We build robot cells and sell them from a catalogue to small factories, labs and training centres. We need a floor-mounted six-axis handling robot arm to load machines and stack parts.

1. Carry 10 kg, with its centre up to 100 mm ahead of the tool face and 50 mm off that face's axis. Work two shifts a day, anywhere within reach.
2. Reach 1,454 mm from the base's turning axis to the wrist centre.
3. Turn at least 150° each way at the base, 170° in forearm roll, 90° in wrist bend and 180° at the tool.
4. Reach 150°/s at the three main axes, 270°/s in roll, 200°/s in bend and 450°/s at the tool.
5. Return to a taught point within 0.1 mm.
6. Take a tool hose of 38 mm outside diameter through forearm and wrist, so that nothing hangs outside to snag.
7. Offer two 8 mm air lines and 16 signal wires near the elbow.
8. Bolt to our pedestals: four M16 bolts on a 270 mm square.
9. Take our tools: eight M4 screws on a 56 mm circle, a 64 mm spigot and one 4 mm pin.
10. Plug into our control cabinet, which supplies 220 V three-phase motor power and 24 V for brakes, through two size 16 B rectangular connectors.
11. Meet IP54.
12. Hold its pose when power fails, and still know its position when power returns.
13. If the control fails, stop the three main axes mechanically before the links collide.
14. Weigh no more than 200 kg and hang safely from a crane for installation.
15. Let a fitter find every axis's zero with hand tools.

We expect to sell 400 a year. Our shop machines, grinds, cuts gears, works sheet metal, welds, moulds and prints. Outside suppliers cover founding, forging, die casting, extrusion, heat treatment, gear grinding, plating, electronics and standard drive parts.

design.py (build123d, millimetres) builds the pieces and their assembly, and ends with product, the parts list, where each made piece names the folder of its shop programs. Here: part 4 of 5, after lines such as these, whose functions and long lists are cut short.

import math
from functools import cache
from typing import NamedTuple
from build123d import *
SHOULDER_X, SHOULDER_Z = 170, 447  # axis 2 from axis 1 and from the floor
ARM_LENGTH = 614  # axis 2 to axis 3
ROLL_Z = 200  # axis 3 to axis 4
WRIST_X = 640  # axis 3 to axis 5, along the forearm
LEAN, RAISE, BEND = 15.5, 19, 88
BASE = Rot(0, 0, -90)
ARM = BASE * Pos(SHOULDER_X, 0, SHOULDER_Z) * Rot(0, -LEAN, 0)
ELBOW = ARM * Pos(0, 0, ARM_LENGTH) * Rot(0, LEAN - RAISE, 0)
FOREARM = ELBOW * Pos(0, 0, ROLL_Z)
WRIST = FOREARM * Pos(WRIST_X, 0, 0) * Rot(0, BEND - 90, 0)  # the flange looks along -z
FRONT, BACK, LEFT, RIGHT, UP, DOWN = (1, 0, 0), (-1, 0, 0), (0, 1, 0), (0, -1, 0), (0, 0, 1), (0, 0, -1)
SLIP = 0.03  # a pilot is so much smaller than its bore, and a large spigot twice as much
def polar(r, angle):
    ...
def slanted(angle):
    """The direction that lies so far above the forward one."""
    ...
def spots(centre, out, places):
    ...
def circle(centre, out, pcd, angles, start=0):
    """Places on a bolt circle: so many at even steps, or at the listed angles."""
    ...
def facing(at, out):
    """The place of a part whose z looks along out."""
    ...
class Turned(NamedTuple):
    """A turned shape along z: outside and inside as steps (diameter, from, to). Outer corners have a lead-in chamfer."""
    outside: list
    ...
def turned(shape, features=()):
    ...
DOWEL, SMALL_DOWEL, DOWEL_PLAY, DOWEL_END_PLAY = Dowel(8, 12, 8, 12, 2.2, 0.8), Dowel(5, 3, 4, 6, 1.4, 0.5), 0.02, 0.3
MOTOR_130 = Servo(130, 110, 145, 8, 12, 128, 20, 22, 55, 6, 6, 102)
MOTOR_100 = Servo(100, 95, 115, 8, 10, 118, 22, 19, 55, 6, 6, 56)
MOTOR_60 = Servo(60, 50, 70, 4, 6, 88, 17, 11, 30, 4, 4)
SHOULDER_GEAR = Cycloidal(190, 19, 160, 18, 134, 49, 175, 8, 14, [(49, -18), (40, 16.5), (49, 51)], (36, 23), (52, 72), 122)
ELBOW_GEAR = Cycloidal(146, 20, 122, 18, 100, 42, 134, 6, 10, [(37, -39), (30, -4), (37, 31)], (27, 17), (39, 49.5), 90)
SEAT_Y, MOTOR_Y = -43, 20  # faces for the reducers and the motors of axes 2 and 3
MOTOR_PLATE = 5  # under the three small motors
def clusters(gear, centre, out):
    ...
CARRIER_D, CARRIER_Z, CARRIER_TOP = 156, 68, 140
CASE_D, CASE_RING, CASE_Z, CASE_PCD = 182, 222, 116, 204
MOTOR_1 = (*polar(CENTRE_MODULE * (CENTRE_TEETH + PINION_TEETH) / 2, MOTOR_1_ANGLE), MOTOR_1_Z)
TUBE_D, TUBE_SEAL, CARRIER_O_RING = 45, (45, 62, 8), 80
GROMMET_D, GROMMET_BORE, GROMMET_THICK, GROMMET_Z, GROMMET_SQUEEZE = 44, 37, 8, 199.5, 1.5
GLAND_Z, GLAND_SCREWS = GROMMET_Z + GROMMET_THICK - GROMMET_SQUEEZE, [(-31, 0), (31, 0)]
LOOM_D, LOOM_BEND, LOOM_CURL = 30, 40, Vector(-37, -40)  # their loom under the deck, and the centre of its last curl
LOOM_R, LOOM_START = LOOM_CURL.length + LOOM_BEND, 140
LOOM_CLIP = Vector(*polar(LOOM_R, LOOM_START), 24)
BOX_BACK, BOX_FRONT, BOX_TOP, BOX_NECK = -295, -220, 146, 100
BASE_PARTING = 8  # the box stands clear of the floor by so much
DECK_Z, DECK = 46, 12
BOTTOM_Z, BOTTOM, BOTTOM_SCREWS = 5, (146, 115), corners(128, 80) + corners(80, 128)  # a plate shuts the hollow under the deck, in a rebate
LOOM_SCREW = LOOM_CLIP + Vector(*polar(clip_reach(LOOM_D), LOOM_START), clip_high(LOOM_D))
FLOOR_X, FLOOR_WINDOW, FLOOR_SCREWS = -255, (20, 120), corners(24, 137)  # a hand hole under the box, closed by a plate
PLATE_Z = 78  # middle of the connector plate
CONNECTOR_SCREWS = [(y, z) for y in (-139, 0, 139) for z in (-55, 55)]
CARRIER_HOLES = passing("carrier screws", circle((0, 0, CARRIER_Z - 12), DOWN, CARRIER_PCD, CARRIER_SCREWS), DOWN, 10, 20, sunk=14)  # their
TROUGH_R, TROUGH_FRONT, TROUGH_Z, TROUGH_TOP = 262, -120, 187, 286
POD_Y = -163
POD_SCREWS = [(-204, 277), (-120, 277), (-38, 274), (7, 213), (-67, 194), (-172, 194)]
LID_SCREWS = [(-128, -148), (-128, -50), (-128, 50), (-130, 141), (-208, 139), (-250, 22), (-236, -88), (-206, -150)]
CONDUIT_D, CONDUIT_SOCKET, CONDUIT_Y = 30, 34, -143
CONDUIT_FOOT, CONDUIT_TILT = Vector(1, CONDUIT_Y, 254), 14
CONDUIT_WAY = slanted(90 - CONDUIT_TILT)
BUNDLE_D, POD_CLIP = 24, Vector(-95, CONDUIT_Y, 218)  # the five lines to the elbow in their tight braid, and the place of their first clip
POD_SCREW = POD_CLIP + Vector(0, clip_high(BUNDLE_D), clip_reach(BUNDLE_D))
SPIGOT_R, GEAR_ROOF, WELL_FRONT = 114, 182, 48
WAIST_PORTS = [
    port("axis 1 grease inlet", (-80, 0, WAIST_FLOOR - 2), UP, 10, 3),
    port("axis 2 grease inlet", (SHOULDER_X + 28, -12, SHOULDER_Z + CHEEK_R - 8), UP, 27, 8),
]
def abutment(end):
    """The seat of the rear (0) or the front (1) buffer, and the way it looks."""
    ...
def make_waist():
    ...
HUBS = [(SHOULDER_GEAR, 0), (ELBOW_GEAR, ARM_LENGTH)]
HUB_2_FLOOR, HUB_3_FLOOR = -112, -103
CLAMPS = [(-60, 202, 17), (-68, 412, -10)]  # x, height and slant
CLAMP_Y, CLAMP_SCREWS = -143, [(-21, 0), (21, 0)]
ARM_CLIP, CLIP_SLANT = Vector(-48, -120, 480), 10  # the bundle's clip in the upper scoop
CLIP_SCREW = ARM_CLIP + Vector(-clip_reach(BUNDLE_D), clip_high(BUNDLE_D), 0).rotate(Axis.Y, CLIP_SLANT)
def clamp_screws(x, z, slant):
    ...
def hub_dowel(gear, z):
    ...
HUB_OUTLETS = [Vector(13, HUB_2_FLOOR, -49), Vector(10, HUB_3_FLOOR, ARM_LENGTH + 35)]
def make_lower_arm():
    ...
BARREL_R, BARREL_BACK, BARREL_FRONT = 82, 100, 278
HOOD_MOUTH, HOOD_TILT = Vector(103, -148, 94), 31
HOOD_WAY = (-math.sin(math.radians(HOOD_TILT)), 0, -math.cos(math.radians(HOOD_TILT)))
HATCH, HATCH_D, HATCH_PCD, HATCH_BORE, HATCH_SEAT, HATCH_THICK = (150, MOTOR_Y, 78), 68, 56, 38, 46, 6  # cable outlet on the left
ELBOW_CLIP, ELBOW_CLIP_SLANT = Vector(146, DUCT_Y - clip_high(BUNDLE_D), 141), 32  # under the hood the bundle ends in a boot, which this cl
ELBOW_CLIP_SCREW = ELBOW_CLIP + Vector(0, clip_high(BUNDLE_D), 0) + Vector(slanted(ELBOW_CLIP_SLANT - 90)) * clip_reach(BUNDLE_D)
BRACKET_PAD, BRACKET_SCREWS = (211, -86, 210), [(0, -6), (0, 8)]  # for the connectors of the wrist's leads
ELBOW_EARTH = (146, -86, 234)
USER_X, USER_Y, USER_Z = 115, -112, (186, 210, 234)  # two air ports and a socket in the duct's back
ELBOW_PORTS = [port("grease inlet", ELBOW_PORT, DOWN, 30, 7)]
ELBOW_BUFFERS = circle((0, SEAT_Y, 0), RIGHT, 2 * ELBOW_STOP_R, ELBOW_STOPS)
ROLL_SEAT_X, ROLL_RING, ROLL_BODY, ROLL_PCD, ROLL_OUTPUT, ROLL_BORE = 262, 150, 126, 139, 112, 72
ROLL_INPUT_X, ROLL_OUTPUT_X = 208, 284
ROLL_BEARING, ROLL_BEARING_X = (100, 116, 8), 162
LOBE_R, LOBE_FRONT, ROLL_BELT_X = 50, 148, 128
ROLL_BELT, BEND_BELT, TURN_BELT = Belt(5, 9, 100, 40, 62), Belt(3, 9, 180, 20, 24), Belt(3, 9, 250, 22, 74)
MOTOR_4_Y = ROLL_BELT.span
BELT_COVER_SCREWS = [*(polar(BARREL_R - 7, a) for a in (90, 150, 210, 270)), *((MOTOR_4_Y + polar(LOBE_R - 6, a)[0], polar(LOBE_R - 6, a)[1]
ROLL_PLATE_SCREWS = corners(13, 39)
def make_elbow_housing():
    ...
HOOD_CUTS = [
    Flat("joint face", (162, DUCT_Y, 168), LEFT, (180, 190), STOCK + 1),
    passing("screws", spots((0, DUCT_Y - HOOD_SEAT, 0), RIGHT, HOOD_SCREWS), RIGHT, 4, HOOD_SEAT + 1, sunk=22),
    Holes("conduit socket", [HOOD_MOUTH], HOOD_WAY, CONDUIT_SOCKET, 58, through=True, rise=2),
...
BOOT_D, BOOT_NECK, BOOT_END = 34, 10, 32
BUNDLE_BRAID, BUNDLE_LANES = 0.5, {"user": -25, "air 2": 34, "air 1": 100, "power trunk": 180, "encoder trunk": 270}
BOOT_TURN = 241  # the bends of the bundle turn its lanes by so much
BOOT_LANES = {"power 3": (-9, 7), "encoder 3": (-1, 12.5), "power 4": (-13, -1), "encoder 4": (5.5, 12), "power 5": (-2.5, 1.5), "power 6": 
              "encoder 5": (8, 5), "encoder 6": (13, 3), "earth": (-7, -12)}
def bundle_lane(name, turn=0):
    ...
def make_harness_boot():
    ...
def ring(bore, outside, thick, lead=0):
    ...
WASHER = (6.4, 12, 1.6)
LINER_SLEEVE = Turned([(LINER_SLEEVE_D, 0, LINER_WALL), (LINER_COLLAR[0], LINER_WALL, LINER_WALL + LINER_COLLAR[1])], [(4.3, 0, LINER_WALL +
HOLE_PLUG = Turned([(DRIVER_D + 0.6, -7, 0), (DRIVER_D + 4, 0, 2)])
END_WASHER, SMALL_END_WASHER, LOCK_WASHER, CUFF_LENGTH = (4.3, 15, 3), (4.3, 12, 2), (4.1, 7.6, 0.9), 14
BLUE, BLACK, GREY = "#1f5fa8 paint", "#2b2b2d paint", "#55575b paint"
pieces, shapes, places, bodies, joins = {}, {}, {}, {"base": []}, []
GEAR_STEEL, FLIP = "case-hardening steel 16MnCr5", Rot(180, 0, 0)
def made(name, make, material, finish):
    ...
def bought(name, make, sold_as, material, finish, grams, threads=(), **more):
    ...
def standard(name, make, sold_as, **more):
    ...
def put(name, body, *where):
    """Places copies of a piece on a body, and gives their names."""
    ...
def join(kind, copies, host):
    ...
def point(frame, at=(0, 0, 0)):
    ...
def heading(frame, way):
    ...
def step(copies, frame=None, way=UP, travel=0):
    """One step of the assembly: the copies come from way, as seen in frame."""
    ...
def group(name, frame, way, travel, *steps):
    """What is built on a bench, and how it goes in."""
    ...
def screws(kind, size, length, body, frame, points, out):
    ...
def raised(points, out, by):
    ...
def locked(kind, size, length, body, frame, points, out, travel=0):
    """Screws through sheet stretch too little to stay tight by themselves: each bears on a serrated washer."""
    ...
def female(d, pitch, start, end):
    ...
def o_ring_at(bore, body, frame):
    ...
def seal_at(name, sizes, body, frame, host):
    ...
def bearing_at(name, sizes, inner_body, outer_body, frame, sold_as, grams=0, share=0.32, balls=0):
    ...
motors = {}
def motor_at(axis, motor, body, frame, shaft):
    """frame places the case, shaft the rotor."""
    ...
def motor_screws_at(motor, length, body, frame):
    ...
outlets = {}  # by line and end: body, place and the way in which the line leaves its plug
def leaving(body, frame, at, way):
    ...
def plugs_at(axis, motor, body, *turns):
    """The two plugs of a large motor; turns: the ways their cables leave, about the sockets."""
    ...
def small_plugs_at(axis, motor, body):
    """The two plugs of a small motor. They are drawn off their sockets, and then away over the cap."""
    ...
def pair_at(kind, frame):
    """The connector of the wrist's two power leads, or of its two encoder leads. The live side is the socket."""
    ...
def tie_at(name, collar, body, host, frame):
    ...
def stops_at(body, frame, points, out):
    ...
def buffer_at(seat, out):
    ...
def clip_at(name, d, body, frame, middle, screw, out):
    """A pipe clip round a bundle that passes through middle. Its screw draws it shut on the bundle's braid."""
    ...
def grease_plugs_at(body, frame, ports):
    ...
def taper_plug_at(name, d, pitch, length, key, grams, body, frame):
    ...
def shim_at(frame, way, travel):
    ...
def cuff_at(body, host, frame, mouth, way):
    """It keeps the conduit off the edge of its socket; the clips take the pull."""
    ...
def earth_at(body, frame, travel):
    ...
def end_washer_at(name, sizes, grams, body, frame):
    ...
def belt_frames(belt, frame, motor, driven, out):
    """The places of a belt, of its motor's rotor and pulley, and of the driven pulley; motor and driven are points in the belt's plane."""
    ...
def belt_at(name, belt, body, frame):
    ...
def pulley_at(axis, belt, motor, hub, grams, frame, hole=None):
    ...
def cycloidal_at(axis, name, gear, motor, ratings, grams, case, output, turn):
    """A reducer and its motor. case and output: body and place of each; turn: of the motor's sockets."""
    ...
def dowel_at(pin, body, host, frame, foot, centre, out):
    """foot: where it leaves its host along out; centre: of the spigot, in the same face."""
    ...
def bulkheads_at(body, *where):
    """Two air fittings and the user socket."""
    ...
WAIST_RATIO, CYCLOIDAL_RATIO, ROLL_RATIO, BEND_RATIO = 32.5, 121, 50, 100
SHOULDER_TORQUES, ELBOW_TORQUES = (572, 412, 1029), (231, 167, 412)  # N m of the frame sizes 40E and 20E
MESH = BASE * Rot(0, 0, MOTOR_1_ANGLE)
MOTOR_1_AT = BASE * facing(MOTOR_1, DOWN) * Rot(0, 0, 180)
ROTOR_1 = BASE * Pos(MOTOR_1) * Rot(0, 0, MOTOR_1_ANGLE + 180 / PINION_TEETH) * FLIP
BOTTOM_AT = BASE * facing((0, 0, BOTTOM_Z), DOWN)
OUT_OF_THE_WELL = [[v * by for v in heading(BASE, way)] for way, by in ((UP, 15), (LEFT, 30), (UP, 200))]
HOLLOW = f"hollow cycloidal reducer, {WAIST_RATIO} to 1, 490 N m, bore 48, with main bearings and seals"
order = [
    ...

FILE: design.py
    *group("waist", BASE, UP, 130,
           step(put(made("Waist", make_waist, "ductile iron", BLUE), "waist", BASE)),
           step(seal_at("Tube seal", TUBE_SEAL, "waist", BASE * facing((0, 0, GEAR_ROOF + TUBE_SEAL[2]), DOWN), "Waist-1"), BASE, DOWN, 90),
           o_ring_at(CASE_D, "waist", BASE * facing((0, 0, CASE_Z), DOWN)),
           *group("waist reducer", BASE, DOWN, 70,
                  step(put(bought("Waist reducer carrier", lambda: turned(WAIST_CARRIER, [CARRIER_TAPS, CARRIER_HOLE]), HOLLOW, "bearing steel", "ground steel", 8000, CARRIER_TAPS.threads()), "base", BASE)
                       + put(bought("Waist reducer case", lambda: turned(WAIST_CASE, [CASE_HOLES]), HOLLOW, "bearing steel", GREY, 5500), "waist", BASE)
                       + put(bought("Waist reducer input", lambda: turned(WAIST_INPUT, [CENTRE_TAPS]), HOLLOW, "bearing steel", "ground steel", 700, CENTRE_TAPS.threads()), "centre wheel", MESH)),
                  step(put(made("Centre wheel", make_centre_wheel, GEAR_STEEL, "steel"), "centre wheel", MESH * Pos(0, 0, CENTRE_Z)), BASE, UP, 20),
                  screws("ISO4762", 5, 16, "centre wheel", MESH, raised(CENTRE_TAPS.points, UP, CENTRE_WEB), UP)),
           screws("ISO4762", 10, 35, "waist", BASE, CASE_HOLES.points, DOWN)),
    screws("ISO4762", 10, 30, "base", BASE, CARRIER_HOLES.points, DOWN),
    o_ring_at(TUBE_D, "base", BASE * facing((0, 0, DECK_Z), DOWN)),
    step(put(made("Cable tube", make_cable_tube, "steel C45", "blackened steel"), "base", BASE), BASE, DOWN, TUBE_TOP + 5),
    screws("ISO10642", 4, 12, "base", BASE, CABLE_TUBE_CUTS[0].points, DOWN),
    *clip_at("Clip", LOOM_D, "base", BASE, LOOM_CLIP, LOOM_SCREW, DOWN),
    step(put(made("Bottom plate", make_bottom_plate, "mild steel S235", "zinc steel"), "base", BOTTOM_AT), BASE, DOWN, 15),
    *locked("ISO7380", 4, 8, "base", BOTTOM_AT, spots((0, 0, BOTTOM_PLATE.thickness), UP, BOTTOM_SCREWS), UP),
    {"put": join("press", put(made("Tube grommet", make_tube_grommet, "rubber", "black rubber"), "waist", BASE * Pos(0, 0, GROMMET_Z)), "Waist-1"), "path": OUT_OF_THE_WELL},
    {"put": put(made("Gland plate", make_gland_plate, "mild steel S235", "zinc steel"), "waist", BASE * Pos(0, 0, GLAND_Z)), "path": OUT_OF_THE_WELL},
    screws("ISO4762", 4, 10, "waist", BASE, spots((0, 0, GLAND_Z + GLAND_PLATE.thickness), UP, GLAND_SCREWS), UP),
    *clip_at("Small clip", BUNDLE_D, "waist", BASE, POD_CLIP, POD_SCREW, RIGHT),
    cuff_at("waist", "Waist-1", BASE, CONDUIT_FOOT, CONDUIT_WAY),
    *grease_plugs_at("waist", BASE, WAIST_PORTS),
    o_ring_at(MOTOR_130.spigot, "waist", BASE * Pos(MOTOR_1)),
    *group("motor 1", BASE, UP, 330,
           step(motor_at(1, MOTOR_130, "waist", MOTOR_1_AT, ROTOR_1)),
           step(put(made("Motor pinion", make_motor_pinion, GEAR_STEEL, "steel"), "rotor 1", ROTOR_1), ROTOR_1, UP, 40),
           screws("ISO4026", 5, 6, "rotor 1", ROTOR_1, PINION_CUTS[0].points, LEFT)),
    motor_screws_at(MOTOR_130, 25, "waist", MOTOR_1_AT),
]

# axis 2 and the lower arm
SHOULDER = BASE * facing((SHOULDER_X, SEAT_Y, SHOULDER_Z), RIGHT)
ROTOR_2 = SHOULDER * Pos(0, 0, SEAT_Y - MOTOR_Y)
order += [
    *cycloidal_at(2, "Shoulder", SHOULDER_GEAR, MOTOR_130, SHOULDER_TORQUES, 10000, ("waist", SHOULDER), ("lower arm", ARM * facing((0, SEAT_Y, 0), RIGHT)), 180),
    *(buffer_at(*abutment(end)) for end in (0, 1)),
    *group("lower arm", ARM, RIGHT, 60,
           step(put(made("Lower arm", make_lower_arm, "ductile iron", BLUE), "lower arm", ARM)),
           *(o_ring_at(gear.o_ring, "lower arm", ARM * facing((0, SEAT_Y - gear.height, z), LEFT)) for gear, z in HUBS),
           *(dowel_at(DOWEL, "lower arm", "Lower arm-1", ARM, hub_dowel(gear, z), (0, SEAT_Y - gear.height, z), LEFT) for gear, z in HUBS),
           *(taper_plug_at("Outlet screw", 10, 1, 8, 5, 4, "lower arm", ARM * facing(p, RIGHT)) for p in HUB_OUTLETS)),
    screws("ISO4762", 14, 40, "lower arm", ARM, clusters(SHOULDER_GEAR, (0, HUB_2_FLOOR, 0), RIGHT), RIGHT),
    step(put(bought("Saddle clamp", make_saddle_clamp, "two-hole saddle clamp 22 mm", "mild steel S235", GREY, 19), "lower arm",
             *(ARM * facing((x, CLAMP_Y, z), RIGHT) * Rot(0, 0, slant) for x, z, slant in CLAMPS)), ARM, RIGHT, 10),
    *locked("ISO7380", 5, 10, "lower arm", ARM, raised([p for clamp in CLAMPS for p in clamp_screws(*clamp)], RIGHT, 1.5), RIGHT),
    *clip_at("Small clip", BUNDLE_D, "lower arm", ARM, ARM_CLIP, CLIP_SCREW, RIGHT),
]

# the elbow, with axes 3 and 4
ELBOW_SEAT = ELBOW * facing((0, SEAT_Y, 0), RIGHT)
ROTOR_3 = ELBOW_SEAT * Pos(0, 0, SEAT_Y - MOTOR_Y)
ROLL_SEAT = facing((ROLL_SEAT_X, 0, 0), FRONT)
BELT_4, ROTOR_4, PULLEY_4, DRIVEN_4 = belt_frames(ROLL_BELT, ELBOW, (ROLL_BELT_X, MOTOR_4_Y, ROLL_Z), (ROLL_BELT_X, 0, ROLL_Z), BACK)
PLATE_4 = ELBOW * facing((LOBE_FRONT + MOTOR_PLATE, MOTOR_4_Y, ROLL_Z), BACK)
ROLL_UNIT = f"strain wave reducer, large-bore hollow unit, {ROLL_RATIO} to 1, 87 N m, bore {ROLL_BORE}"
order += [
    *group("elbow", ARM, LEFT, 60,
           step(put(made("Elbow housing", make_elbow_housing, "aluminium A356", BLUE), "elbow", ELBOW)),
           *cycloidal_at(3, "Elbow", ELBOW_GEAR, MOTOR_100, ELBOW_TORQUES, 4700, ("elbow", ELBOW_SEAT), ("lower arm", ARM * facing((0, SEAT_Y, ARM_LENGTH), RIGHT)), -90),
           *stops_at("elbow", ELBOW, ELBOW_BUFFERS, RIGHT),
           *grease_plugs_at("elbow", ELBOW, ELBOW_PORTS),
           *group("roll unit", ELBOW, FRONT, 170,
                  step(put(made("Roll pulley", make_roll_pulley, "aluminium 6061-T6", "aluminium"), "roll input", DRIVEN_4)),
                  step(roll_bearing := bearing_at("Roll bearing", ROLL_BEARING, "roll input", "elbow", FOREARM * facing((ROLL_BEARING_X, 0, 0), FRONT),
                                                  "thin section bearing {} x {} x {}, radial, clearance C4, greased, with shields that do not touch", 130, balls=4), ELBOW, BACK, 55),
                  step(put(bought("Roll reducer housing", lambda: turned(ROLL_HOUSING, [ROLL_HOUSING_HOLES]), ROLL_UNIT, "bearing steel", GREY, 1650), "elbow", FOREARM * ROLL_SEAT)
                       + put(bought("Roll reducer output", lambda: turned(ROLL_OUT, [ROLL_OUT_TAPS, ROLL_OUT_HOLE]), ROLL_UNIT, "bearing steel", "ground steel", 1300, ROLL_OUT_TAPS.threads()), "forearm", FOREARM * ROLL_SEAT)
                       + put(bought("Roll reducer input", lambda: turned(ROLL_IN, [ROLL_IN_TAPS]), ROLL_UNIT, "bearing steel", "ground steel", 600, ROLL_IN_TAPS.threads()), "roll input",
                             DRIVEN_4 * Pos(0, 0, ROLL_BELT_X - ROLL_SEAT_X) * FLIP), ELBOW, FRONT, 10),
                  screws("ISO4762", 4, 16, "roll input", DRIVEN_4, raised(ROLL_PULLEY_CUTS[0].points, UP, 8), UP)),
           screws("ISO4762", 5, 20, "elbow", FOREARM * ROLL_SEAT, ROLL_HOUSING_HOLES.points, UP),
           *group("motor 4", ELBOW, FRONT, 160,
                  step(motor_at(4, MOTOR_60, "elbow", PLATE_4 * Rot(0, 0, 90), ROTOR_4)),
                  step(put(made("Roll motor plate", make_roll_motor_plate, "mild steel S235", "zinc steel"), "elbow", PLATE_4), PLATE_4, UP, 35),
                  motor_screws_at(MOTOR_60, 10, "elbow", PLATE_4)),
           screws("ISO4762", 4, 12, "elbow", PLATE_4, spots((0, 0, 0), DOWN, ROLL_PLATE_SCREWS), DOWN),
           {**pulley_at(4, ROLL_BELT, MOTOR_60, 24, 115, PULLEY_4), "travel": 55},
           step(end_washer_at("End washer", END_WASHER, 3.8, "rotor 4", PULLEY_4 * Pos(0, 0, PULLEY_FACE / 2 + 1)), PULLEY_4, UP, 30),
           screws("ISO4762", 4, 12, "rotor 4", PULLEY_4, [(0, 0, PULLEY_FACE / 2 + 1 + END_WASHER[2])], UP),
           belt_at("Roll belt", ROLL_BELT, "elbow", BELT_4)),
    screws("ISO4762", 10, 35, "lower arm", ARM, clusters(ELBOW_GEAR, (0, HUB_3_FLOOR, ARM_LENGTH), RIGHT), RIGHT),
    step(put(made("Roll sleeve", make_roll_sleeve, "aluminium 6061-T6", "black anodised aluminium"), "forearm", FOREARM * facing((0, 0, 0), FRONT)), FOREARM, FRONT, 175),
    *group("forearm", FOREARM, FRONT, 20,
           step(put(made("Forearm", make_forearm, "aluminium A356", BLUE), "forearm", FOREARM)),
           dowel_at(SMALL_DOWEL, "forearm", "Forearm-1", FOREARM, (ROLL_OUTPUT_X, *ROLL_DOWEL), (ROLL_OUTPUT_X, 0, 0), BACK),
           dowel_at(SMALL_DOWEL, "forearm", "Forearm-1", FOREARM, (WRIST_X + BEND_DOWEL[0], -FORK_GAP, BEND_DOWEL[1]), (WRIST_X, -FORK_GAP, 0), LEFT)),
    step(put(standard("Washer M6", lambda: ring(*WASHER), "ISO7089 M6"), "forearm", *(FOREARM * facing(p, FRONT) for p in FOREARM_SCREWS)), FOREARM, FRONT, 10),
    screws("ISO4762", 6, 25, "forearm", FOREARM, raised(FOREARM_SCREWS, FRONT, WASHER[2]), FRONT),
    step(join("press", put(bought("Hole cap", lambda: turned(HOLE_PLUG), f"blanking cap for a {DRIVER_D} mm hole, rubber", "rubber", "black rubber", 2),
                           "forearm", *(FOREARM * facing(p, FRONT) for p in DRIVER_HOLES)), "Forearm-1"), FOREARM, FRONT, 15),
    {"group": "cable liner", "steps": [
        step(put(made("Cable liner", make_cable_liner, "PA12", "black plastic"), "forearm", FOREARM)),
        tie_at("Front cable tie", FRONT_COLLAR, "forearm", "Cable liner-1", FOREARM)]},
    {"put": ["@cable liner"], "path": [[v * by for v in heading(FOREARM, way)] for way, by in ((FRONT, 16), (DOWN, 4.5), (FRONT, 384))]},
    step(put(bought("Liner sleeve", lambda: turned(LINER_SLEEVE), "flanged spacer sleeve for M4, {} x {}, collar {} x {}, zinc steel".format(LINER_SLEEVE_D, LINER_WALL, *LINER_COLLAR), "mild steel S235", "zinc steel", 0.7),
             "forearm", *(FOREARM * facing((ROOT_WALL, *at), FRONT) for at in LINER_SCREWS)), FOREARM, FRONT, 10),
    screws("ISO4762", 4, 12, "forearm", FOREARM, spots((ROOT_WALL + LINER_WALL + LINER_COLLAR[1], 0, 0), FRONT, LINER_SCREWS), FRONT),
]
join("press", roll_bearing[:1], "Roll pulley-1")

# the wrist, with axes 5 and 6
BELT_5, ROTOR_5, PULLEY_5, DRIVEN_5 = belt_frames(BEND_BELT, FOREARM, (MOTOR_5[0], -BELT_Y, MOTOR_5[1]), (WRIST_X, -BELT_Y, 0), RIGHT)
BELT_6, ROTOR_6, PULLEY_6, DRIVEN_6 = belt_frames(TURN_BELT, FOREARM, (MOTOR_6[0], BELT_Y, MOTOR_6[1]), (WRIST_X, BELT_Y, 0), LEFT)
PLATE_5, PLATE_6 = (FOREARM * facing((x, side * MOTOR_SEAT_Y, z), (0, side, 0)) for side, ((x, z), _, _) in MOTOR_PLATES.items())
BEND_SEAT, PIVOT = facing((0, BEND_SEAT_Y, 0), RIGHT), FOREARM * facing((WRIST_X, 0, 0), LEFT)
BEND_UNIT = f"strain wave reducer, flat unit 20, {BEND_RATIO} to 1, 28 N m"
PINION_TURN = 180 / RING_PINION_TEETH - 90  # a gap of the pinion faces the ring gear
BEVEL_TURN = 180 / BEVEL_TEETH[0] - (PINION_TURN - 90) % (360 / BEVEL_TEETH[1]) * BEVEL_TEETH[1] / BEVEL_TEETH[0]  # and one of the bevel pinion a tooth of its wheel
PINION, FLANGE = WRIST * Pos(0, PINION_Y, 0) * Rot(0, 0, PINION_TURN), WRIST * Rot(0, 0, 90)
BEVEL_SHAFT_AT = DRIVEN_6 * Pos(0, 0, -BELT_Y)
BEVEL_PHASE = (BEVEL_SHAFT_AT.inverse() * WRIST * Location(Plane((0, 0, 0), x_dir=UP, z_dir=LEFT))).orientation.Z + BEVEL_TURN
NEEDLES = "drawn cup needle bearing HK1210, {} x {} x {}".format(*NEEDLE_BEARING)
BEVELS = f"straight bevel gear, module {BEVEL_MODULE}, {{}} teeth, case-hardened and lapped with its mate, bore {{}} with flat"
PIVOT_SHIMS = "precision shim ring {} x {} x {}, steel, from a set in steps of 0.05".format(PIVOT_BEARING[0], *PIVOT_SHIM)
PINION_AXIS, UPPER_PINION_BEARING = WRIST * Pos(0, PINION_Y, 0), PINION * Pos(0, 0, UPPER_BEARING_Z)
order += [
    {"group": "wrist", "steps": [
        step(put(made("Wrist housing", make_wrist_housing, "aluminium A356", BLUE), "wrist", WRIST)),
        *group("bearing sleeve", WRIST, UP, 100,
               step(put(made("Bearing sleeve", make_bearing_sleeve, "steel C45", "ground steel"), "wrist", PINION_AXIS * Pos(ECCENTRIC, 0, 0))),
               step(join("press", put(bought("Needle bearing", lambda: ring(NEEDLE_BEARING[0] + SLIP, *NEEDLE_BEARING[1:], 0.3), NEEDLES, "bearing steel", "steel", 5), "wrist",
                                      PINION_AXIS * Pos(0, 0, LOWER_BEARING_Z)), "Bearing sleeve-1"), WRIST, DOWN, 15)),
        {**screws("ISO4026", 4, 12, "wrist", WRIST, [Vector(ECCENTRIC - SLEEVE_FLAT - 12, p.Y, p.Z) for p in SLEEVE_SCREWS], BACK), "travel": 32},
        {"put": (wheel := put(bought("Bevel wheel", make_bevel_wheel, BEVELS.format(BEVEL_TEETH[1], WHEEL_BORE), GEAR_STEEL, "blackened steel", 42), "pinion shaft", PINION)),
         "path": [[v * 10 for v in heading(WRIST, DOWN)], [v * 45 for v in heading(WRIST, LEFT)]]},
        step(put(made("Pinion shaft", make_pinion_shaft, GEAR_STEEL, "ground steel"), "pinion shaft", PINION), WRIST, DOWN, 120),
        step(bearing_at("Bevel bearing", BEVEL_BEARING, "pinion shaft", "wrist", UPPER_PINION_BEARING, "BEARING 608"), WRIST, UP, 25),
        step(end_washer_at("Small end washer", SMALL_END_WASHER, 1.5, "pinion shaft", PINION * Pos(0, 0, UPPER_BEARING_TOP)), WRIST, UP, 15),
        {**screws("ISO4762", 4, 12, "pinion shaft", PINION, [(0, 0, UPPER_BEARING_TOP + SMALL_END_WASHER[2])], UP), "travel": 25},
        o_ring_at(BEVEL_BEARING[1], "wrist", PINION_AXIS * Pos(0, 0, GEAR_EAR_R)),
        step(put(made("Pinion cap", make_pinion_cap, "aluminium 6061-T6", BLUE), "wrist", PINION_AXIS), WRIST, UP, 15),
        *locked("ISO7380", 4, 10, "wrist", PINION_AXIS, PINION_CAP_CUTS[-1].points, UP),
        step(seal_at("Neck seal", UPPER_SEAL, "wrist", WRIST * Pos(0, 0, GEAR_ROOM_Z + UPPER_SEAL[2]) * FLIP, "Wrist housing-1"), WRIST, DOWN, 40),
        o_ring_at(FLANGE_BEARING[1], "wrist", WRIST * facing((0, 0, RING_Z), DOWN)),

        *group("flange", WRIST, DOWN, 40,
               step(put(made("Retainer", make_retainer, "steel C45", "nickel"), "wrist", WRIST)),
               step(seal_at("Flange seal", LOWER_SEAL, "wrist", WRIST * Pos(0, 0, RETAINER_Z), "Retainer-1"), WRIST, DOWN, 10),
               step(put(made("Tool flange", make_tool_flange, "steel C45", "nickel"), "flange", FLANGE), WRIST, DOWN, 50),
               step(bearing_at("Flange bearing", FLANGE_BEARING, "flange", "wrist", WRIST * Pos(0, 0, FLANGE_BEARING_Z), "crossed roller bearing {} x {} x {}, split outer ring, 27.7 kN", 350, 0.47), WRIST, UP, 40),
               step(put(made("Clamp ring", make_clamp_ring, "mild steel S235", "blackened steel"), "flange", FLANGE * Pos(0, 0, CLAMP_Z)), WRIST, UP, 25),
               step(put(made("Ring gear", make_ring_gear, GEAR_STEEL, "steel"), "flange", FLANGE * Pos(0, 0, RING_GEAR_Z)), WRIST, UP, 25),
               screws("ISO4762", 3, 20, "flange", FLANGE * Pos(0, 0, RING_GEAR_Z), RING_CUTS[0].points, UP)),
        screws("ISO4762", 5, 16, "wrist", WRIST, RETAINER_CUTS[-1].points, DOWN),
        step(put(bought("Bend reducer housing", lambda: turned(BEND_HOUSING, [BEND_HOUSING_HOLES]), BEND_UNIT, "bearing steel", GREY, 400), "wrist", WRIST * BEND_SEAT)
             + put(bought("Bend reducer output", lambda: turned(BEND_OUT, [BEND_OUT_TAPS, BEND_OUT_HOLE]), BEND_UNIT, "bearing steel", "ground steel", 380, BEND_OUT_TAPS.threads()), "forearm", FOREARM * Pos(WRIST_X, 0, 0) * BEND_SEAT)
             + put(bought("Bend reducer input", make_bend_reducer_input, BEND_UNIT, "bearing steel", "ground steel", 65, BEND_IN_TAP.threads()), "bend input", DRIVEN_5 * Pos(0, 0, -BEND_PLANE)), WRIST, RIGHT, 35),
        screws("ISO4762", 4, 16, "wrist", WRIST * BEND_SEAT, BEND_HOUSING_HOLES.points, UP),
        step(pivot_bearing := bearing_at("Pivot bearing", PIVOT_BEARING, "forearm", "wrist", PIVOT * Pos(0, 0, GEAR_EAR_Y - PIVOT_BEARING[2]),
                                         "thin section bearing {} x {} x {}, radial, deep groove, sealed", 32, balls=3), WRIST, LEFT, 15),
        *grease_plugs_at("wrist", WRIST, WRIST_PORTS)]},
    {"put": ["@wrist"], "path": [[v * (SMALL_DOWEL.head + 0.5) for v in heading(FOREARM, LEFT)], [v * 150 for v in heading(FOREARM, FRONT)]]},
    screws("ISO4762", 4, 16, "forearm", FOREARM, circle((WRIST_X, -FORK_WALL, 0), RIGHT, BEND_PCD, 6), RIGHT),
    *group("pivot cap", FOREARM, LEFT, 40,
           step(put(made("Pivot cap", make_pivot_cap, "steel C45", "blackened steel"), "forearm", PIVOT)),
           step(put(bought("Pivot shim", lambda: ring(PIVOT_BEARING[0] + SLIP, *PIVOT_SHIM), PIVOT_SHIMS, "steel C45", "steel", 0.5), "forearm", PIVOT * Pos(0, 0, GEAR_EAR_Y)), PIVOT, DOWN, 15),
           step(inner := bearing_at("Bevel bearing", BEVEL_BEARING, "bevel shaft", "forearm", PIVOT * Pos(0, 0, INNER_BEARING_Y), "BEARING 608"), PIVOT, DOWN, 22),
           step(seal_at("Bevel seal", BEVEL_SEAL, "forearm", PIVOT * Pos(0, 0, OUTER_BEARING_Y - 0.2) * FLIP, "Pivot cap-1"), PIVOT, UP, 14),
           step(outer := bearing_at("Bevel bearing", BEVEL_BEARING, "bevel shaft", "forearm", PIVOT * Pos(0, 0, OUTER_BEARING_Y), "BEARING 608"), PIVOT, UP, 10),
           *group("bevel shaft", PIVOT, UP, 35,
                  step(put(made("Bevel shaft", make_bevel_shaft, "alloy steel 42CrMo4", "ground steel"), "bevel shaft", BEVEL_SHAFT_AT)),
                  shim_at(PIVOT * Pos(0, 0, CAP_NOSE), DOWN, 32)),
           shim_at(PIVOT * Pos(0, 0, INNER_BEARING_Y - SHIM[1]), DOWN, 15),
           step(join("press", put(bought("Bevel pinion", lambda: bevel_pinion(BEVEL_PHASE), BEVELS.format(BEVEL_TEETH[0], BEVEL_BORE), GEAR_STEEL, "blackened steel", 7),
                                  "bevel shaft", BEVEL_SHAFT_AT * Pos(0, 0, PINION_Y)), "Bevel shaft-1"), PIVOT, DOWN, 15)),
    *locked("ISO7380", 4, 10, "forearm", PIVOT, PIVOT_CAP_CUTS[0].points, UP),
    step(put(made("Turn pulley", make_turn_pulley, "aluminium 6061-T6", "aluminium"), "bevel shaft", DRIVEN_6), PIVOT, UP, 20),
    screws("ISO7380", 3, 6, "bevel shaft", DRIVEN_6, TURN_PULLEY_CUTS[0].points, UP),
    step(put(made("Bend pulley", make_bend_pulley, "aluminium 6061-T6", "aluminium"), "bend input", DRIVEN_5), DRIVEN_5, UP, 30),
    screws("ISO4762", 4, 35, "bend input", DRIVEN_5, BEND_PULLEY_CUTS[0].points, UP),
]
join("press", pivot_bearing[1:], "Wrist housing-1")
join("press", wheel, "Pinion shaft-1")
join("press", [inner[1], outer[1]], "Pivot cap-1")
for axis, name, side, make, belt, plate, turn, (belt_place, rotor, pulley), hole, grams in (
        (5, "Bend", -1, make_bend_motor_plate, BEND_BELT, PLATE_5, 0, (BELT_5, ROTOR_5, PULLEY_5), PULLEY_5_SCREW, 11),
        (6, "Turn", 1, make_turn_motor_plate, TURN_BELT, PLATE_6, 180, (BELT_6, ROTOR_6, PULLEY_6), PULLEY_6_SCREW, 15)):
    (x, z), motor, ears = MOTOR_PLATES[side]
    out = (0, side, 0)
    order += [
        *group(f"motor {axis}", FOREARM, out, 140,
               step(motor_at(axis, motor, "forearm", plate * Rot(0, 0, turn), rotor)),
               step(put(made(f"{name} motor plate", make, "mild steel S235", "zinc steel"), "forearm", plate), plate, UP, 35),
               motor_screws_at(motor, 10, "forearm", plate),
               pulley_at(axis, belt, motor, 2 * hole.points[0].Y, grams, pulley, hole),
               screws("ISO4026", 4, 4, f"rotor {axis}", pulley, hole.points, LEFT)),
        screws("ISO4762", 4, 12, "forearm", FOREARM, spots((x, side * (MOTOR_SEAT_Y + MOTOR_PLATE), z), out, ears), out),
        small_plugs_at(axis, motor, "forearm"),
        belt_at(f"{name} belt", belt, "forearm", belt_place),
    ]

# connectors and covers
PANEL = BASE * facing((BOX_BACK, 0, PLATE_Z), BACK)
PANEL_OUT = PANEL * Pos(0, 0, CONNECTOR_PLATE.thickness)
BATTERY_AT = PANEL_OUT * Pos(*BOARD_AT)
BOARD_ON = BATTERY_AT * Pos(0, 0, BATTERY_HATCH.thickness - STANDOFF[1]) * FLIP
FLOOR_AT = BASE * facing((FLOOR_X, 0, BASE_PARTING), DOWN)
EARTH = PANEL * Pos(*EARTH_AT) * FLIP * Rot(0, 0, -90)
BRACKET_AT = ELBOW * Location(Plane(BRACKET_PAD, x_dir=DOWN, z_dir=RIGHT)) * Pos(BRACKET_FOOT / 2 + 1, 0, 0)
BOOT_AT = ELBOW * Location(Plane(ELBOW_CLIP, x_dir=RIGHT, z_dir=slanted(ELBOW_CLIP_SLANT)))
HATCH_AT = ELBOW * facing(HATCH, LEFT)
elbow_clip, *elbow_clip_screw = clip_at("Small clip", BUNDLE_D, "elbow", ELBOW, ELBOW_CLIP, ELBOW_CLIP_SCREW, RIGHT)
EARTH_2 = ELBOW * facing(ELBOW_EARTH, RIGHT)
REAR = ELBOW * facing((BARREL_BACK - BELT_COVER.thickness, 0, ROLL_Z), BACK)
order += [
    *group("connector plate", BASE, BACK, 40,
           step(put(made("Connector plate", make_connector_plate, "mild steel S235", BLACK), "base", PANEL)),
           step([copy for (kind, pins), at in zip((("Power", "9 pins 40 A and 21 pins 10 A, 400 V"), ("Encoder", "40 pins, 250 V, 10 A")), PLUGS_AT)
                 for copy in put(bought(f"{kind} connector", make_panel_connector, f"heavy rectangular panel connector, size 16 B, keyed, clip-in crimp contacts, {pins}", "aluminium A380", GREY, 260), "base", PANEL_OUT * Pos(*at))], PANEL, UP, 25),
           screws("ISO4762", 4, 10, "base", PANEL_OUT, spots((0, 0, 5), UP, CONNECTOR_PLATE.taps[0][1]), UP),
           bulkheads_at("base", *(PANEL_OUT * Pos(*at) for at in PORTS_AT)),
           step(put(bought("Panel nut", make_panel_nut, "thin panel nut M12x1, hexagon 17, 4 thick, brass", "brass", "nickel", 4, [female(12, 1, 0, 4)]), "base", *(PANEL * Pos(*at) * FLIP for at in PORTS_AT)), PANEL, DOWN, 20),
           *earth_at("base", EARTH, 12)),
    *locked("ISO7380", 5, 12, "base", PANEL_OUT, spots((0, 0, 0), UP, CONNECTOR_SCREWS), UP),
    *group("battery hatch", BASE, BACK, 40,
           step(put(made("Battery hatch", make_battery_hatch, "mild steel S235", BLACK), "base", BATTERY_AT)),
           step(join("press", put(standard("Standoff", lambda: ring(3, *STANDOFF), f"STANDOFF M3x{STANDOFF[1]}"), "base", *(BOARD_ON * Pos(u, v, -STANDOFF[1]) for u, v in BOARD_SCREWS)), "Battery hatch-1"), PANEL, UP, 15),
           step(put(made("Battery board", make_battery_board, "FR4", "green"), "base", BOARD_ON), PANEL, DOWN, 10),
           screws("ISO7380", 3, 8, "base", BOARD_ON, spots((0, 0, BOARD.thickness), UP, BOARD_SCREWS), UP)),
    *locked("ISO7380", 4, 6, "base", BATTERY_AT, spots((0, 0, BATTERY_HATCH.thickness), UP, BATTERY_SCREWS), UP),
    step(put(made("Floor plate", make_floor_plate, "mild steel S235", BLACK), "base", FLOOR_AT), BASE, DOWN, 15),
    *locked("ISO7380", 4, 10, "base", FLOOR_AT, spots((0, 0, FLOOR_PLATE.thickness), UP, FLOOR_SCREWS), UP),
    step(put(made("Waist lid", make_waist_lid, "mild steel S235", BLACK), "waist", BASE * Pos(0, 0, TROUGH_TOP)), BASE, UP, 20),
    *locked("ISO4762", 4, 10, "waist", BASE, spots((0, 0, TROUGH_TOP + WAIST_LID.thickness), UP, LID_SCREWS), UP),
    step(put(made("Side plate", make_side_plate, "mild steel S235", BLACK), "waist", BASE * facing((0, POD_Y, 0), RIGHT)), BASE, RIGHT, 20),
    *locked("ISO4762", 4, 8, "waist", BASE, spots((0, POD_Y - SIDE_PLATE.thickness, 0), RIGHT, POD_SCREWS), RIGHT),
    plugs_at(1, MOTOR_130, "waist", 180, 180), plugs_at(2, MOTOR_130, "waist", 0, 0), plugs_at(3, MOTOR_100, "elbow", 0, 180), small_plugs_at(4, MOTOR_60, "elbow"),
    step(put(made("Connector bracket", make_connector_bracket, "mild steel S235", "zinc steel"), "elbow", BRACKET_AT), BRACKET_AT, UP, 50),
    *locked("ISO4762", 4, 8, "elbow", BRACKET_AT, spots((0, 0, BRACKET), UP, BRACKET_HOLES), UP, 80),
    *(part for kind in PAIRS for part in pair_at(kind, BRACKET_AT)),
    *earth_at("elbow", EARTH_2, 50),
    bulkheads_at("elbow", *(ELBOW * facing((USER_X + 3, USER_Y, z), BACK) for z in USER_Z)),
    *group("boot", ELBOW, RIGHT, 45,
           step(join("clamp", put(bought("Harness boot", make_harness_boot, f"heat-shrink breakout boot {BUNDLE_D} to {BOOT_D}, filled with hot-melt", "rubber", "black rubber", 18), "elbow", BOOT_AT), elbow_clip["put"][1])),
           step(elbow_clip["put"], BOOT_AT, DOWN, 25)),
    *elbow_clip_screw,
    step(join("press", put(made("Hatch grommet", make_hatch_grommet, "rubber", "black rubber"), "elbow", HATCH_AT * Pos(0, 0, 1 - HATCH_THICK)), "Elbow housing-1"), HATCH_AT, UP, 15),
    step(put(made("Hatch plate", make_hatch_plate, "mild steel S235", BLACK), "elbow", HATCH_AT), HATCH_AT, UP, 15),
    *locked("ISO4762", 4, 10, "elbow", ELBOW, raised(circle(HATCH, LEFT, HATCH_PCD, 3, 30), LEFT, HATCH_PLATE.thickness), LEFT),
    *group("lead guard", FOREARM, BACK, 70,
           step(put(made("Lead guard", make_lead_guard, "PA6-GF30", "black plastic"), "elbow", FOREARM)),
           step(join("press", put(standard("Insert", lambda: turned(Turned([(INSERT[0], -INSERT[1], 0)], [(4, -INSERT[1], 0)], 0)), f"INSERT M4x{INSERT[1]}"), "elbow", *(FOREARM * facing((BARREL_BACK, *at), BACK) for at in GUARD_POSTS)), "Lead guard-1"), FOREARM, BACK, 12),
           tie_at("Rear cable tie", REAR_COLLAR, "elbow", "Lead guard-1", FOREARM)),
    step(put(made("Belt cover", make_belt_cover, "mild steel S235", BLUE), "elbow", REAR * FLIP), REAR, UP, 20),
    *locked("ISO4762", 4, 10, "elbow", REAR * FLIP, spots((0, 0, 0), DOWN, BELT_COVER_SCREWS + GUARD_POSTS), DOWN),
    *group("guide bush", REAR, UP, 20,
           step(put(made("Guide bush", make_guide_bush, "acetal (POM)", "black plastic"), "elbow", REAR)),
           step(seal_at("Liner seal", GUIDE_SEAL, "elbow", REAR * Pos(0, 0, GUIDE_FLANGE) * FLIP, "Guide bush-1"), REAR, UP, 10)),
    screws("ISO7380", 3, 12, "elbow", REAR, GUIDE_CUTS[0].points, UP),
    *group("elbow cover", ELBOW, RIGHT, 30,
           step(put(made("Elbow cover", make_elbow_cover, "aluminium A356", BLUE), "elbow", ELBOW)),
           cuff_at("elbow", "Elbow cover-1", ELBOW, HOOD_MOUTH, HOOD_WAY)),
    {**screws("ISO4762", 4, 40, "elbow", ELBOW, HOOD_CUTS[1].points, RIGHT), "travel": 65},
]
for name, make, side in (("Right forearm cover", make_right_forearm_cover, -1), ("Left forearm cover", make_left_forearm_cover, 1)):
    order += [step(put(made(name, make, "aluminium A356", BLUE), "forearm", FOREARM), FOREARM, (0, side, 0), 20),
              screws("ISO4762", 4, 12, "forearm", FOREARM, cover_cuts(side)[1].points, (0, side, 0))]


# ---------------------------------------------------------------- harness
def on(body, frame, *points):
    return [(body, Vector(point(frame, p))) for p in points]


def bent(radius, corners):
    """Points and directions along straight runs, with a bend at each corner."""
    ways = [(b - a).normalized() for (_, a), (_, b) in zip(corners, corners[1:])]
    through = [(*corners[0], ways[0])]
    for (body, at), before, after in zip(corners[1:-1], ways, ways[1:]):
        half = math.radians(before.get_angle(after)) / 2
        reach = radius * math.tan(half)
        middle = [(body, at + (after - before).normalized() * radius * (1 / math.cos(half) - 1), (before + after).normalized())] if half > 0.5 else []
        through += [(body, at - before * reach, before), *middle, (body, at + after * reach, after)] if reach > 0.2 else [(body, at, after)]
    return through + [(*corners[-1], ways[-1])]


def between(radius, frame, start, end, way):
    """From one point and direction to another; way: the straight length at the start, the corners, and the straight length at the end."""
    (body, a, ahead), (_, b, onward), (first, *corners, last) = start, end, way
    return bent(radius, [(body, a), (body, a + ahead * first), *on(body, frame, *corners), (body, b - onward * last), (body, b)])


def into(outlet):
    body, at, way = outlet
    return body, at, -way


def in_bundle(middle, lane):
    """The way of a line that keeps its lane in a bundle, which starts level."""
    through, side, last = [], Vector(UP).cross(middle[0][2]), middle[0][2]
    for body, at, way in middle:
        side = side.rotate(Axis((0, 0, 0), last.cross(way)), last.get_angle(way)) if last.get_angle(way) > 0.01 else side
        through.append((body, at + side * lane[0] + way.cross(side) * lane[1], way))
        last = way
    return through


def clockwise(centre, r, z, angles):
    """Points and directions on a level arc in the base."""
    return [leaving("base", BASE, centre + Vector(*polar(r, a), z), (*polar(1, a - 90), 0)) for a in angles]


def cable(d, *stretches, finish="black rubber"):
    points = [p for stretch in stretches for p in stretch]
    points = points[:1] + [p for before, p in zip(points, points[1:]) if (p[1] - before[1]).length > 0.3]
    return {"d": d, "finish": finish, "through": [[body, [round(v, 2) for v in at], [round(v, 4) for v in way]] for body, at, way in points]}


def behind(at, depth, aside=0):
    """Where a line leaves the back of a connector in the base."""
    return leaving("base", BASE, (BOX_BACK - CONNECTOR_PLATE.thickness + depth, at[0] + aside, PLATE_Z - at[1]), FRONT)


def run(name, frame, start, end, ways):
    return between(BEND_RADIUS * LINES[name], frame, start, end, ways[name])


BEND_RADIUS = 3.2  # diameters
POWER, SIGNAL = PLUGS_AT
STARTS = {"power 1": behind(POWER, 16, 15), "power 2": behind(POWER, 16), "power trunk": behind(POWER, 16, -15), "earth": behind(POWER, 16, 32),
          "encoder 1": behind(SIGNAL, 16, 12), "encoder 2": behind(SIGNAL, 16), "encoder trunk": behind(SIGNAL, 16, -15), "battery": behind(SIGNAL, 16, 30),
          **{name: behind(at, 20) for name, at in zip(USER_LINES, PORTS_AT)}}
# Each line lies in a loop behind the connector plate, which so comes 120 out of the base; the battery hatch does too.
IN_THE_BASE = {
    "power trunk": (77, (-224, 4, 82), (-232, 48, 29), (-137, -4, 20), 50), "air 1": (15, (-209, -12, 103), (-199, -53, 77), (-200, -47, 13), 68),
    "air 2": (12, (-183, 89, 127), (-158, 78, 100), (-166, 10, 20), (-93, 25, 11), 6), "user": (24, (-196, -78, 101), (-175, -93, 82), (-154, 2, 32), 9),
    "power 2": (65, (-229, -20, 53), (-252, 58, 59), (-233, 87, 46), (-110, 42, 15), 8), "encoder 2": (12, (-162, -89, 127), (-167, -71, 38), (-167, 6, 37), 29),
    "encoder 1": (59, (-194, 16, 126), (-169, 71, 137), (-185, 58, 36), (-111, 52, 39), 11), "power 1": (18, (-195, -86, 108), (-157, -72, 127), (-164, 20, 35), 9),
    "encoder trunk": (83, (-221, 5, 132), (-214, 7, 72), (-183, -12, 28), 77), "battery": (5, (-205, 25, 123), (-198, 38, 121), 4), "earth": (12, (-282, 25, 68), 5),
}
# The nine lines wear a greased braid from their clip into the tube's mouth. It lies on the bottom plate like a clock spring; in the tube they rise loose and greased, so that each twists by itself.
# The spring winds and unwinds by a part of the turn of axis 1; were twist to take it all, the 740 of free length would see 230 degrees a metre.
LOOM_Z, LOOM_BRAID, CURL_START = BOTTOM_Z + LOOM_D / 2 + 0.5, 0.5, math.degrees(math.atan2(LOOM_CURL.Y, LOOM_CURL.X))
LOOM_WAY = (*polar(1, LOOM_START - 90), 0)
LOOM = [*(leaving("base", BASE, LOOM_CLIP + Vector(LOOM_WAY) * along, LOOM_WAY) for along in (-10, 10)),
        *clockwise(Vector(), LOOM_R, LOOM_Z, range(90, -91, -30)), *clockwise(LOOM_CURL, LOOM_BEND, LOOM_Z, (CURL_START, 180, 135)),
        *bent(LOOM_BEND, on("base", BASE, (LOOM_CURL.X, 0, LOOM_Z), (LOOM_CURL.X + LOOM_BEND + 1, 0, LOOM_Z), (0, 0, CARRIER_TOP))), leaving("waist", BASE, (0, 0, TUBE_TOP - 30), UP)]
IN_THE_WAIST = {
    "power trunk": (14, (-26, -7, 250), (-140, -69, 243), 54), "air 1": (25, (-127, -44, 240), (-156, -80, 251), 17), "air 2": (13, (-8, -21, 241), (-140, -64, 234), 22),
    "user": (42, (-134, -64, 257), 37), "power 2": (9, (31, 46, 284), (42, 78, 329), 11), "encoder 2": (9, (30, 48, 263), (43, 87, 312), 8), "encoder 1": (8, (-80, 18, 314), 18),
    "power 1": (16, (-73, 15, 268), 25), "encoder trunk": (32, (-117, -19, 232), 53),
}
# Five lines go on to the elbow in a tight, greased braid, which keeps them off the arm's walls. Clips grip it in the pod, in the upper scoop and on the elbow, so each axis bends a length of its own.
# Where it shows, it wears a wider sleeve that is wrapped on. Leaning forward, the arm draws 90 more of it, and its bow inside the arm holds over 100; leaning back, it bows out beside the hub.
FROM_THE_POD = bent(LOOM_BEND, on("waist", BASE, POD_CLIP - Vector(10, 0, 0), CONDUIT_FOOT - Vector(CONDUIT_WAY) * ((CONDUIT_FOOT.Z - POD_CLIP.Z) / CONDUIT_WAY[2]), CONDUIT_FOOT))
LOWER_CONDUIT = [leaving("waist", BASE, CONDUIT_FOOT + Vector(CONDUIT_WAY) * along, CONDUIT_WAY) for along in (-CUFF_LENGTH - 2, 30)]
LOWER_CONDUIT += [leaving("lower arm", ARM, at, way) for at, way in (((-82, -145, 75), (0.65, 0.1, 1)), ((-44, -114, 165), (0.2, 0.3, 1)), ((-38, -102, 235), (0, 0.05, 1)))]
SCOOP_CLIP = [leaving("lower arm", ARM, ARM_CLIP + Vector(slanted(90 - CLIP_SLANT)) * along, slanted(90 - CLIP_SLANT)) for along in (-10, 10)]
UPPER_CONDUIT = [SCOOP_CLIP[1], leaving("lower arm", ARM, (-8, -166, 600), (0.7, -0.3, 1)), *(into(leaving("elbow", ELBOW, HOOD_MOUTH - Vector(HOOD_WAY) * along, HOOD_WAY)) for along in (0, CUFF_LENGTH + 2))]
BOW = (45, (-115, -99, 278), (-128, -118, 354), (-58, -113, 360), (-41, -85, 405), 15)
BUNDLE = FROM_THE_POD[:-1] + LOWER_CONDUIT[1:-1] + between(LOOM_BEND, ARM, LOWER_CONDUIT[-1], SCOOP_CLIP[0], BOW) + UPPER_CONDUIT[:-1] + [leaving("elbow", BOOT_AT, (0, 0, -BOOT_NECK), UP)]
IN_THE_ELBOW = {
    "power 3": (31, (206, -93, 159), (169, -38, 108), 13), "encoder 3": (28, (199, -114, 149), (159, -37, 98), 25), "power 4": (20, (191, -106, 162), (172, -46, 124), 7),
    "encoder 4": (6, (202, -139, 151), (173, -75, 124), (158, -37, 107), 4), "air 1": (28, (187, -108, 203), 6), "air 2": (38, 23), "user": (8, (202, -111, 194), 9),
    "power 6": (8, (209, -135, 158), 9), "encoder 6": (2, 9), "encoder 5": (4, 9), "power 5": (19, (211, -122, 156), 8), "earth": (5, (185, -112, 192), 8),
}
TO_THE_GUARD = {
    "power 6": (21, (149, -88, 224), (135, -79, 223), (105, -40, 235), 19), "encoder 6": (18, (161, -114, 216), (157, -108, 216), (140, -77, 219), (111, -39, 245), 17),
    "encoder 5": (16, (198, -127, 225), (143, -82, 213), (112, -56, 219), 17), "power 5": (15, (176, -100, 236), (139, -93, 225), (106, -47, 195), 19),
}
OUTSIDE = {
    "power 3": (23, (117, 56, 28), 17), "encoder 3": (20, (87, 98, 19), (43, 102, -97), (-20, 105, -100), 31), "power 4": (9, 11), "encoder 4": (8, 12),
}
IN_THE_FOREARM = {
    "power 6": (5, (320, 0, 35), (311, -13, 50), 9), "encoder 6": (17, (308, -3, 65), 3), "encoder 5": (8, (326, -35, 40), (355, -40, 41), (405, -27, 89), (436, -3, 75), 4),
    "power 5": (9, (327, -41, 38), (357, -46, 42), (405, -34, 90), (440, -15, 74), 6),
}
WAVE_SWING, EARTH_WIRE = 110, "#9bc53d plastic"

def wave(name):
    """Between its two ties a lead lies in a wave round the liner. That is 45 of slack, of which the whole turn of axis 4 draws 31."""
    start, end, angle = REAR_COLLAR.end, FRONT_COLLAR.start, WAVE_LANES[name]
    rear, middle, front = REAR_COLLAR.lane(name), (LINER_D + SLEEVE_BORE) / 4, FRONT_COLLAR.lane(name)
    place = lambda t, r: Vector(start + t * (end - start), *polar(r, angle + WAVE_SWING * math.sin(math.pi * t) ** 2))
    free = [leaving("elbow" if k < 5 else "forearm", FOREARM, place(k / 10, middle), place(k / 10 + 0.005, middle) - place(k / 10 - 0.005, middle)) for k in range(1, 10)]
    held = lambda body, r, *along: [leaving(body, FOREARM, (x, *polar(r, angle)), FRONT) for x in along]
    return held("elbow", rear, REAR_COLLAR.start + 2.5, start) + free + held("forearm", front, end, FRONT_COLLAR.end)


cables = [cable(d, way, finish="#2b2b2d plastic") for d, way in ((CONDUIT_D, LOWER_CONDUIT), (CONDUIT_D, UPPER_CONDUIT), (BUNDLE_D, BUNDLE), (LOOM_D, LOOM[:-2]))]
outlets.update({(name, "port"): leaving("elbow", ELBOW, (USER_X + 23, USER_Y, z), FRONT) for name, z in zip(USER_LINES, USER_Z)})
outlets.update({(name, "boot"): leaving("elbow", BOOT_AT, (*at, BOOT_END), UP) for name, at in {**BOOT_LANES, **{name: bundle_lane(name, BOOT_TURN) for name in USER_LINES}}.items()})
for name, at in GROMMET_LANES.items():
    d = LINES[name]
    loom = in_bundle(LOOM, polar((LOOM_D - d) / 2 - LOOM_BRAID, LOOM_LANES[name] - 90) if name in LOOM_LANES else (0, 0))
    loom += [leaving("waist", BASE, (*at, z), UP) for z in (GROMMET_Z - 2, GLAND_Z + GLAND_PLATE.thickness)]
    way = run(name, BASE, STARTS[name], loom[0], IN_THE_BASE) + loom
    if name in BUNDLE_LANES:
        bundle = in_bundle(BUNDLE, bundle_lane(name))
        way += run(name, BASE, loom[-1], bundle[0], IN_THE_WAIST) + bundle
        way += run(name, ELBOW, outlets[name, "boot"], into(outlets[name, "port"]), IN_THE_ELBOW) if name in USER_LINES else []
    else:
        way += run(name, BASE, loom[-1], into(outlets[name, "motor"]), IN_THE_WAIST)
    cables.append(cable(d, way, finish="blue plastic" if "air" in name else "black rubber"))
for name, (u, v) in HATCH_LANES.items():
    inner, outer = (leaving("elbow", ELBOW, Vector(HATCH) + Vector(u, y, v), LEFT) for y in (-HATCH_THICK, 0))
    cables.append(cable(LINES[name], run(name, ELBOW, outlets[name, "boot"], inner, IN_THE_ELBOW), run(name, ELBOW, outer, into(outlets[name, "motor"]), OUTSIDE)))
for name in WAVE_LANES:
    lane = wave(name)
    cables.append(cable(LINES[name], run(name, ELBOW, outlets[name, "boot"], into(outlets[name, "socket"]), IN_THE_ELBOW)))
    cables.append(cable(LINES[name], run(name, ELBOW, outlets[name, "plug"], lane[0], TO_THE_GUARD), lane, run(name, FOREARM, lane[-1], into(outlets[name, "motor"]), IN_THE_FOREARM)))
cables += [
    cable(LINES["battery"], run("battery", BASE, STARTS["battery"], leaving("base", BOARD_ON, (*BOARD_PLUG, 9), DOWN), IN_THE_BASE)),
    cable(LINES["earth"], run("earth", BASE, STARTS["earth"], leaving("base", EARTH, (20, 0, 2.8), BACK), IN_THE_BASE), finish=EARTH_WIRE),
    cable(LINES["earth"], run("earth", ELBOW, outlets["earth", "boot"], leaving("elbow", EARTH_2, (20, 0, 2.8), BACK), IN_THE_ELBOW), finish=EARTH_WIRE),
]


# ---------------------------------------------------------------- axes and drives
def hinge(name, on_body, moves, frame, axis, travel=None):
    return {"name": name, "type": "hinge", "on": on_body, "moves": moves, "at": point(frame), "axis": heading(frame, axis), **({"range": travel} if travel else {})}


def drive(joint, axis, rated, peak, speed, **more):
    return {"joint": joint, "by": motors[axis][0], "rated": rated, "peak": peak, "speed": speed, "brake": True, **more}


def reach_down(waist, shoulder, elbow, turn):
    return {"waist": waist, "shoulder": shoulder, "elbow": elbow, "roll": 0, "bend": 90 - BEND + RAISE - shoulder + elbow, "turn": turn}


def copies(name):
    shape = shapes[name]()
    return [place * shape for place in places[name]]


if __name__ == "__main__":
    assembly = Compound(children=[
        *copies("Base"),  # Base
        *copies("Stop pin"),  # Stop pin
        *copies("Stop sleeve"),  # Stop sleeve
        *copies("Drain screw"),  # Drain screw
        *copies("Dowel"),  # Dowel
        *copies("O-ring 80"),  # O-ring 80
        *copies("Waist"),  # Waist
        *copies("Tube seal"),  # Tube seal
        *copies("O-ring 182"),  # O-ring 182
        *copies("Waist reducer carrier"),  # Waist reducer carrier
        *copies("Waist reducer case"),  # Waist reducer case
        *copies("Waist reducer input"),  # Waist reducer input
        *copies("Centre wheel"),  # Centre wheel
        *copies("Cap screw M5x16"),  # Cap screw M5x16
        *copies("Cap screw M10x35"),  # Cap screw M10x35
        *copies("Cap screw M10x30"),  # Cap screw M10x30
        *copies("O-ring 45"),  # O-ring 45
        *copies("Cable tube"),  # Cable tube
        *copies("Countersunk screw M4x12"),  # Countersunk screw M4x12
        *copies("Clip band"),  # Clip band
        *copies("Clip liner"),  # Clip liner
        *copies("Locking washer M6"),  # Locking washer M6
        *copies("Cap screw M6x12"),  # Cap screw M6x12
        *copies("Bottom plate"),  # Bottom plate
        *copies("Locking washer M4"),  # Locking washer M4
        *copies("Button screw M4x8"),  # Button screw M4x8
        *copies("Tube grommet"),  # Tube grommet
        *copies("Gland plate"),  # Gland plate
        *copies("Cap screw M4x10"),  # Cap screw M4x10
        *copies("Small clip band"),  # Small clip band
        *copies("Small clip liner"),  # Small clip liner
        *copies("Conduit cuff"),  # Conduit cuff
        *copies("Grease plug"),  # Grease plug
        *copies("O-ring 110"),  # O-ring 110
        *copies("Motor 130 stator"),  # Motor 130 stator
        *copies("Motor 130 rotor"),  # Motor 130 rotor
        *copies("Motor pinion"),  # Motor pinion
        *copies("Set screw M5x6"),  # Set screw M5x6
        *copies("Cap screw M8x25"),  # Cap screw M8x25
        *copies("O-ring 160"),  # O-ring 160
        *copies("Shoulder reducer case"),  # Shoulder reducer case
        *copies("Shoulder reducer output"),  # Shoulder reducer output
        *copies("Cap screw M8x35"),  # Cap screw M8x35
        *copies("Shoulder reducer input"),  # Shoulder reducer input
        *copies("Cap screw M6x45"),  # Cap screw M6x45
        *copies("Stop buffer"),  # Stop buffer
        *copies("Lower arm"),  # Lower arm
        *copies("O-ring 122"),  # O-ring 122
        *copies("O-ring 90"),  # O-ring 90
        *copies("Outlet screw"),  # Outlet screw
        *copies("Cap screw M14x40"),  # Cap screw M14x40
        *copies("Saddle clamp"),  # Saddle clamp
        *copies("Locking washer M5"),  # Locking washer M5
        *copies("Button screw M5x10"),  # Button screw M5x10
        *copies("Elbow housing"),  # Elbow housing
        *copies("Elbow reducer case"),  # Elbow reducer case
        *copies("Elbow reducer output"),  # Elbow reducer output
        *copies("Cap screw M6x35"),  # Cap screw M6x35
        *copies("O-ring 95"),  # O-ring 95
        *copies("Motor 100 stator"),  # Motor 100 stator
        *copies("Motor 100 rotor"),  # Motor 100 rotor
        *copies("Elbow reducer input"),  # Elbow reducer input
        *copies("Stop bush"),  # Stop bush
        *copies("Stop collar"),  # Stop collar
        *copies("Button screw M10x40"),  # Button screw M10x40
        *copies("Roll pulley"),  # Roll pulley
        *copies("Roll bearing inner ring"),  # Roll bearing inner ring
        *copies("Roll bearing outer ring"),  # Roll bearing outer ring
        *copies("Roll reducer housing"),  # Roll reducer housing
        *copies("Roll reducer output"),  # Roll reducer output
        *copies("Roll reducer input"),  # Roll reducer input
        *copies("Cap screw M4x16"),  # Cap screw M4x16
        *copies("Cap screw M5x20"),  # Cap screw M5x20
        *copies("Motor 60 stator"),  # Motor 60 stator
        *copies("Motor 60 rotor"),  # Motor 60 rotor
        *copies("Roll motor plate"),  # Roll motor plate
        *copies("Cap screw M4x12"),  # Cap screw M4x12
        *copies("Motor 4 pulley"),  # Motor 4 pulley
        *copies("End washer"),  # End washer
        *copies("Roll belt"),  # Roll belt
        *copies("Roll sleeve"),  # Roll sleeve
        *copies("Forearm"),  # Forearm
        *copies("Small dowel"),  # Small dowel
        *copies("Washer M6"),  # Washer M6
        *copies("Cap screw M6x25"),  # Cap screw M6x25
        *copies("Hole cap"),  # Hole cap
        *copies("Cable liner"),  # Cable liner
        *copies("Front cable tie"),  # Front cable tie
        *copies("Liner sleeve"),  # Liner sleeve
        *copies("Wrist housing"),  # Wrist housing
        *copies("Bearing sleeve"),  # Bearing sleeve
        *copies("Needle bearing"),  # Needle bearing
        *copies("Set screw M4x12"),  # Set screw M4x12
        *copies("Bevel wheel"),  # Bevel wheel
        *copies("Pinion shaft"),  # Pinion shaft
        *copies("Bevel bearing inner ring"),  # Bevel bearing inner ring
        *copies("Bevel bearing outer ring"),  # Bevel bearing outer ring
        *copies("Small end washer"),  # Small end washer
        *copies("O-ring 22"),  # O-ring 22
        *copies("Pinion cap"),  # Pinion cap
        *copies("Button screw M4x10"),  # Button screw M4x10
        *copies("Neck seal"),  # Neck seal
        *copies("O-ring 100"),  # O-ring 100
        *copies("Retainer"),  # Retainer
        *copies("Flange seal"),  # Flange seal
        *copies("Tool flange"),  # Tool flange
        *copies("Flange bearing inner ring"),  # Flange bearing inner ring
        *copies("Flange bearing outer ring"),  # Flange bearing outer ring
        *copies("Clamp ring"),  # Clamp ring
        *copies("Ring gear"),  # Ring gear
        *copies("Cap screw M3x20"),  # Cap screw M3x20
        *copies("Bend reducer housing"),  # Bend reducer housing
        *copies("Bend reducer output"),  # Bend reducer output
        *copies("Bend reducer input"),  # Bend reducer input
        *copies("Pivot bearing inner ring"),  # Pivot bearing inner ring
        *copies("Pivot bearing outer ring"),  # Pivot bearing outer ring
        *copies("Pivot cap"),  # Pivot cap
        *copies("Pivot shim"),  # Pivot shim
        *copies("Bevel seal"),  # Bevel seal
        *copies("Bevel shaft"),  # Bevel shaft
        *copies("Shim ring"),  # Shim ring
        *copies("Bevel pinion"),  # Bevel pinion
        *copies("Turn pulley"),  # Turn pulley
        *copies("Button screw M3x6"),  # Button screw M3x6
        *copies("Bend pulley"),  # Bend pulley
        *copies("Cap screw M4x35"),  # Cap screw M4x35
        *copies("Motor 40 stator"),  # Motor 40 stator
        *copies("Motor 40 rotor"),  # Motor 40 rotor
        *copies("Bend motor plate"),  # Bend motor plate
        *copies("Motor 5 pulley"),  # Motor 5 pulley
        *copies("Set screw M4x4"),  # Set screw M4x4
        *copies("Motor plug"),  # Motor plug
        *copies("Small encoder plug"),  # Small encoder plug
        *copies("Bend belt"),  # Bend belt
        *copies("Turn motor plate"),  # Turn motor plate
        *copies("Motor 6 pulley"),  # Motor 6 pulley
        *copies("Turn belt"),  # Turn belt
        *copies("Connector plate"),  # Connector plate
        *copies("Power connector"),  # Power connector
        *copies("Encoder connector"),  # Encoder connector
        *copies("Air fitting"),  # Air fitting
        *copies("User socket"),  # User socket
        *copies("Panel nut"),  # Panel nut
        *copies("Earth terminal"),  # Earth terminal
        *copies("Lock washer"),  # Lock washer
        *copies("Button screw M4x6"),  # Button screw M4x6
        *copies("Button screw M5x12"),  # Button screw M5x12
        *copies("Battery hatch"),  # Battery hatch
        *copies("Standoff"),  # Standoff
        *copies("Battery board"),  # Battery board
        *copies("Button screw M3x8"),  # Button screw M3x8
        *copies("Floor plate"),  # Floor plate
        *copies("Waist lid"),  # Waist lid
        *copies("Side plate"),  # Side plate
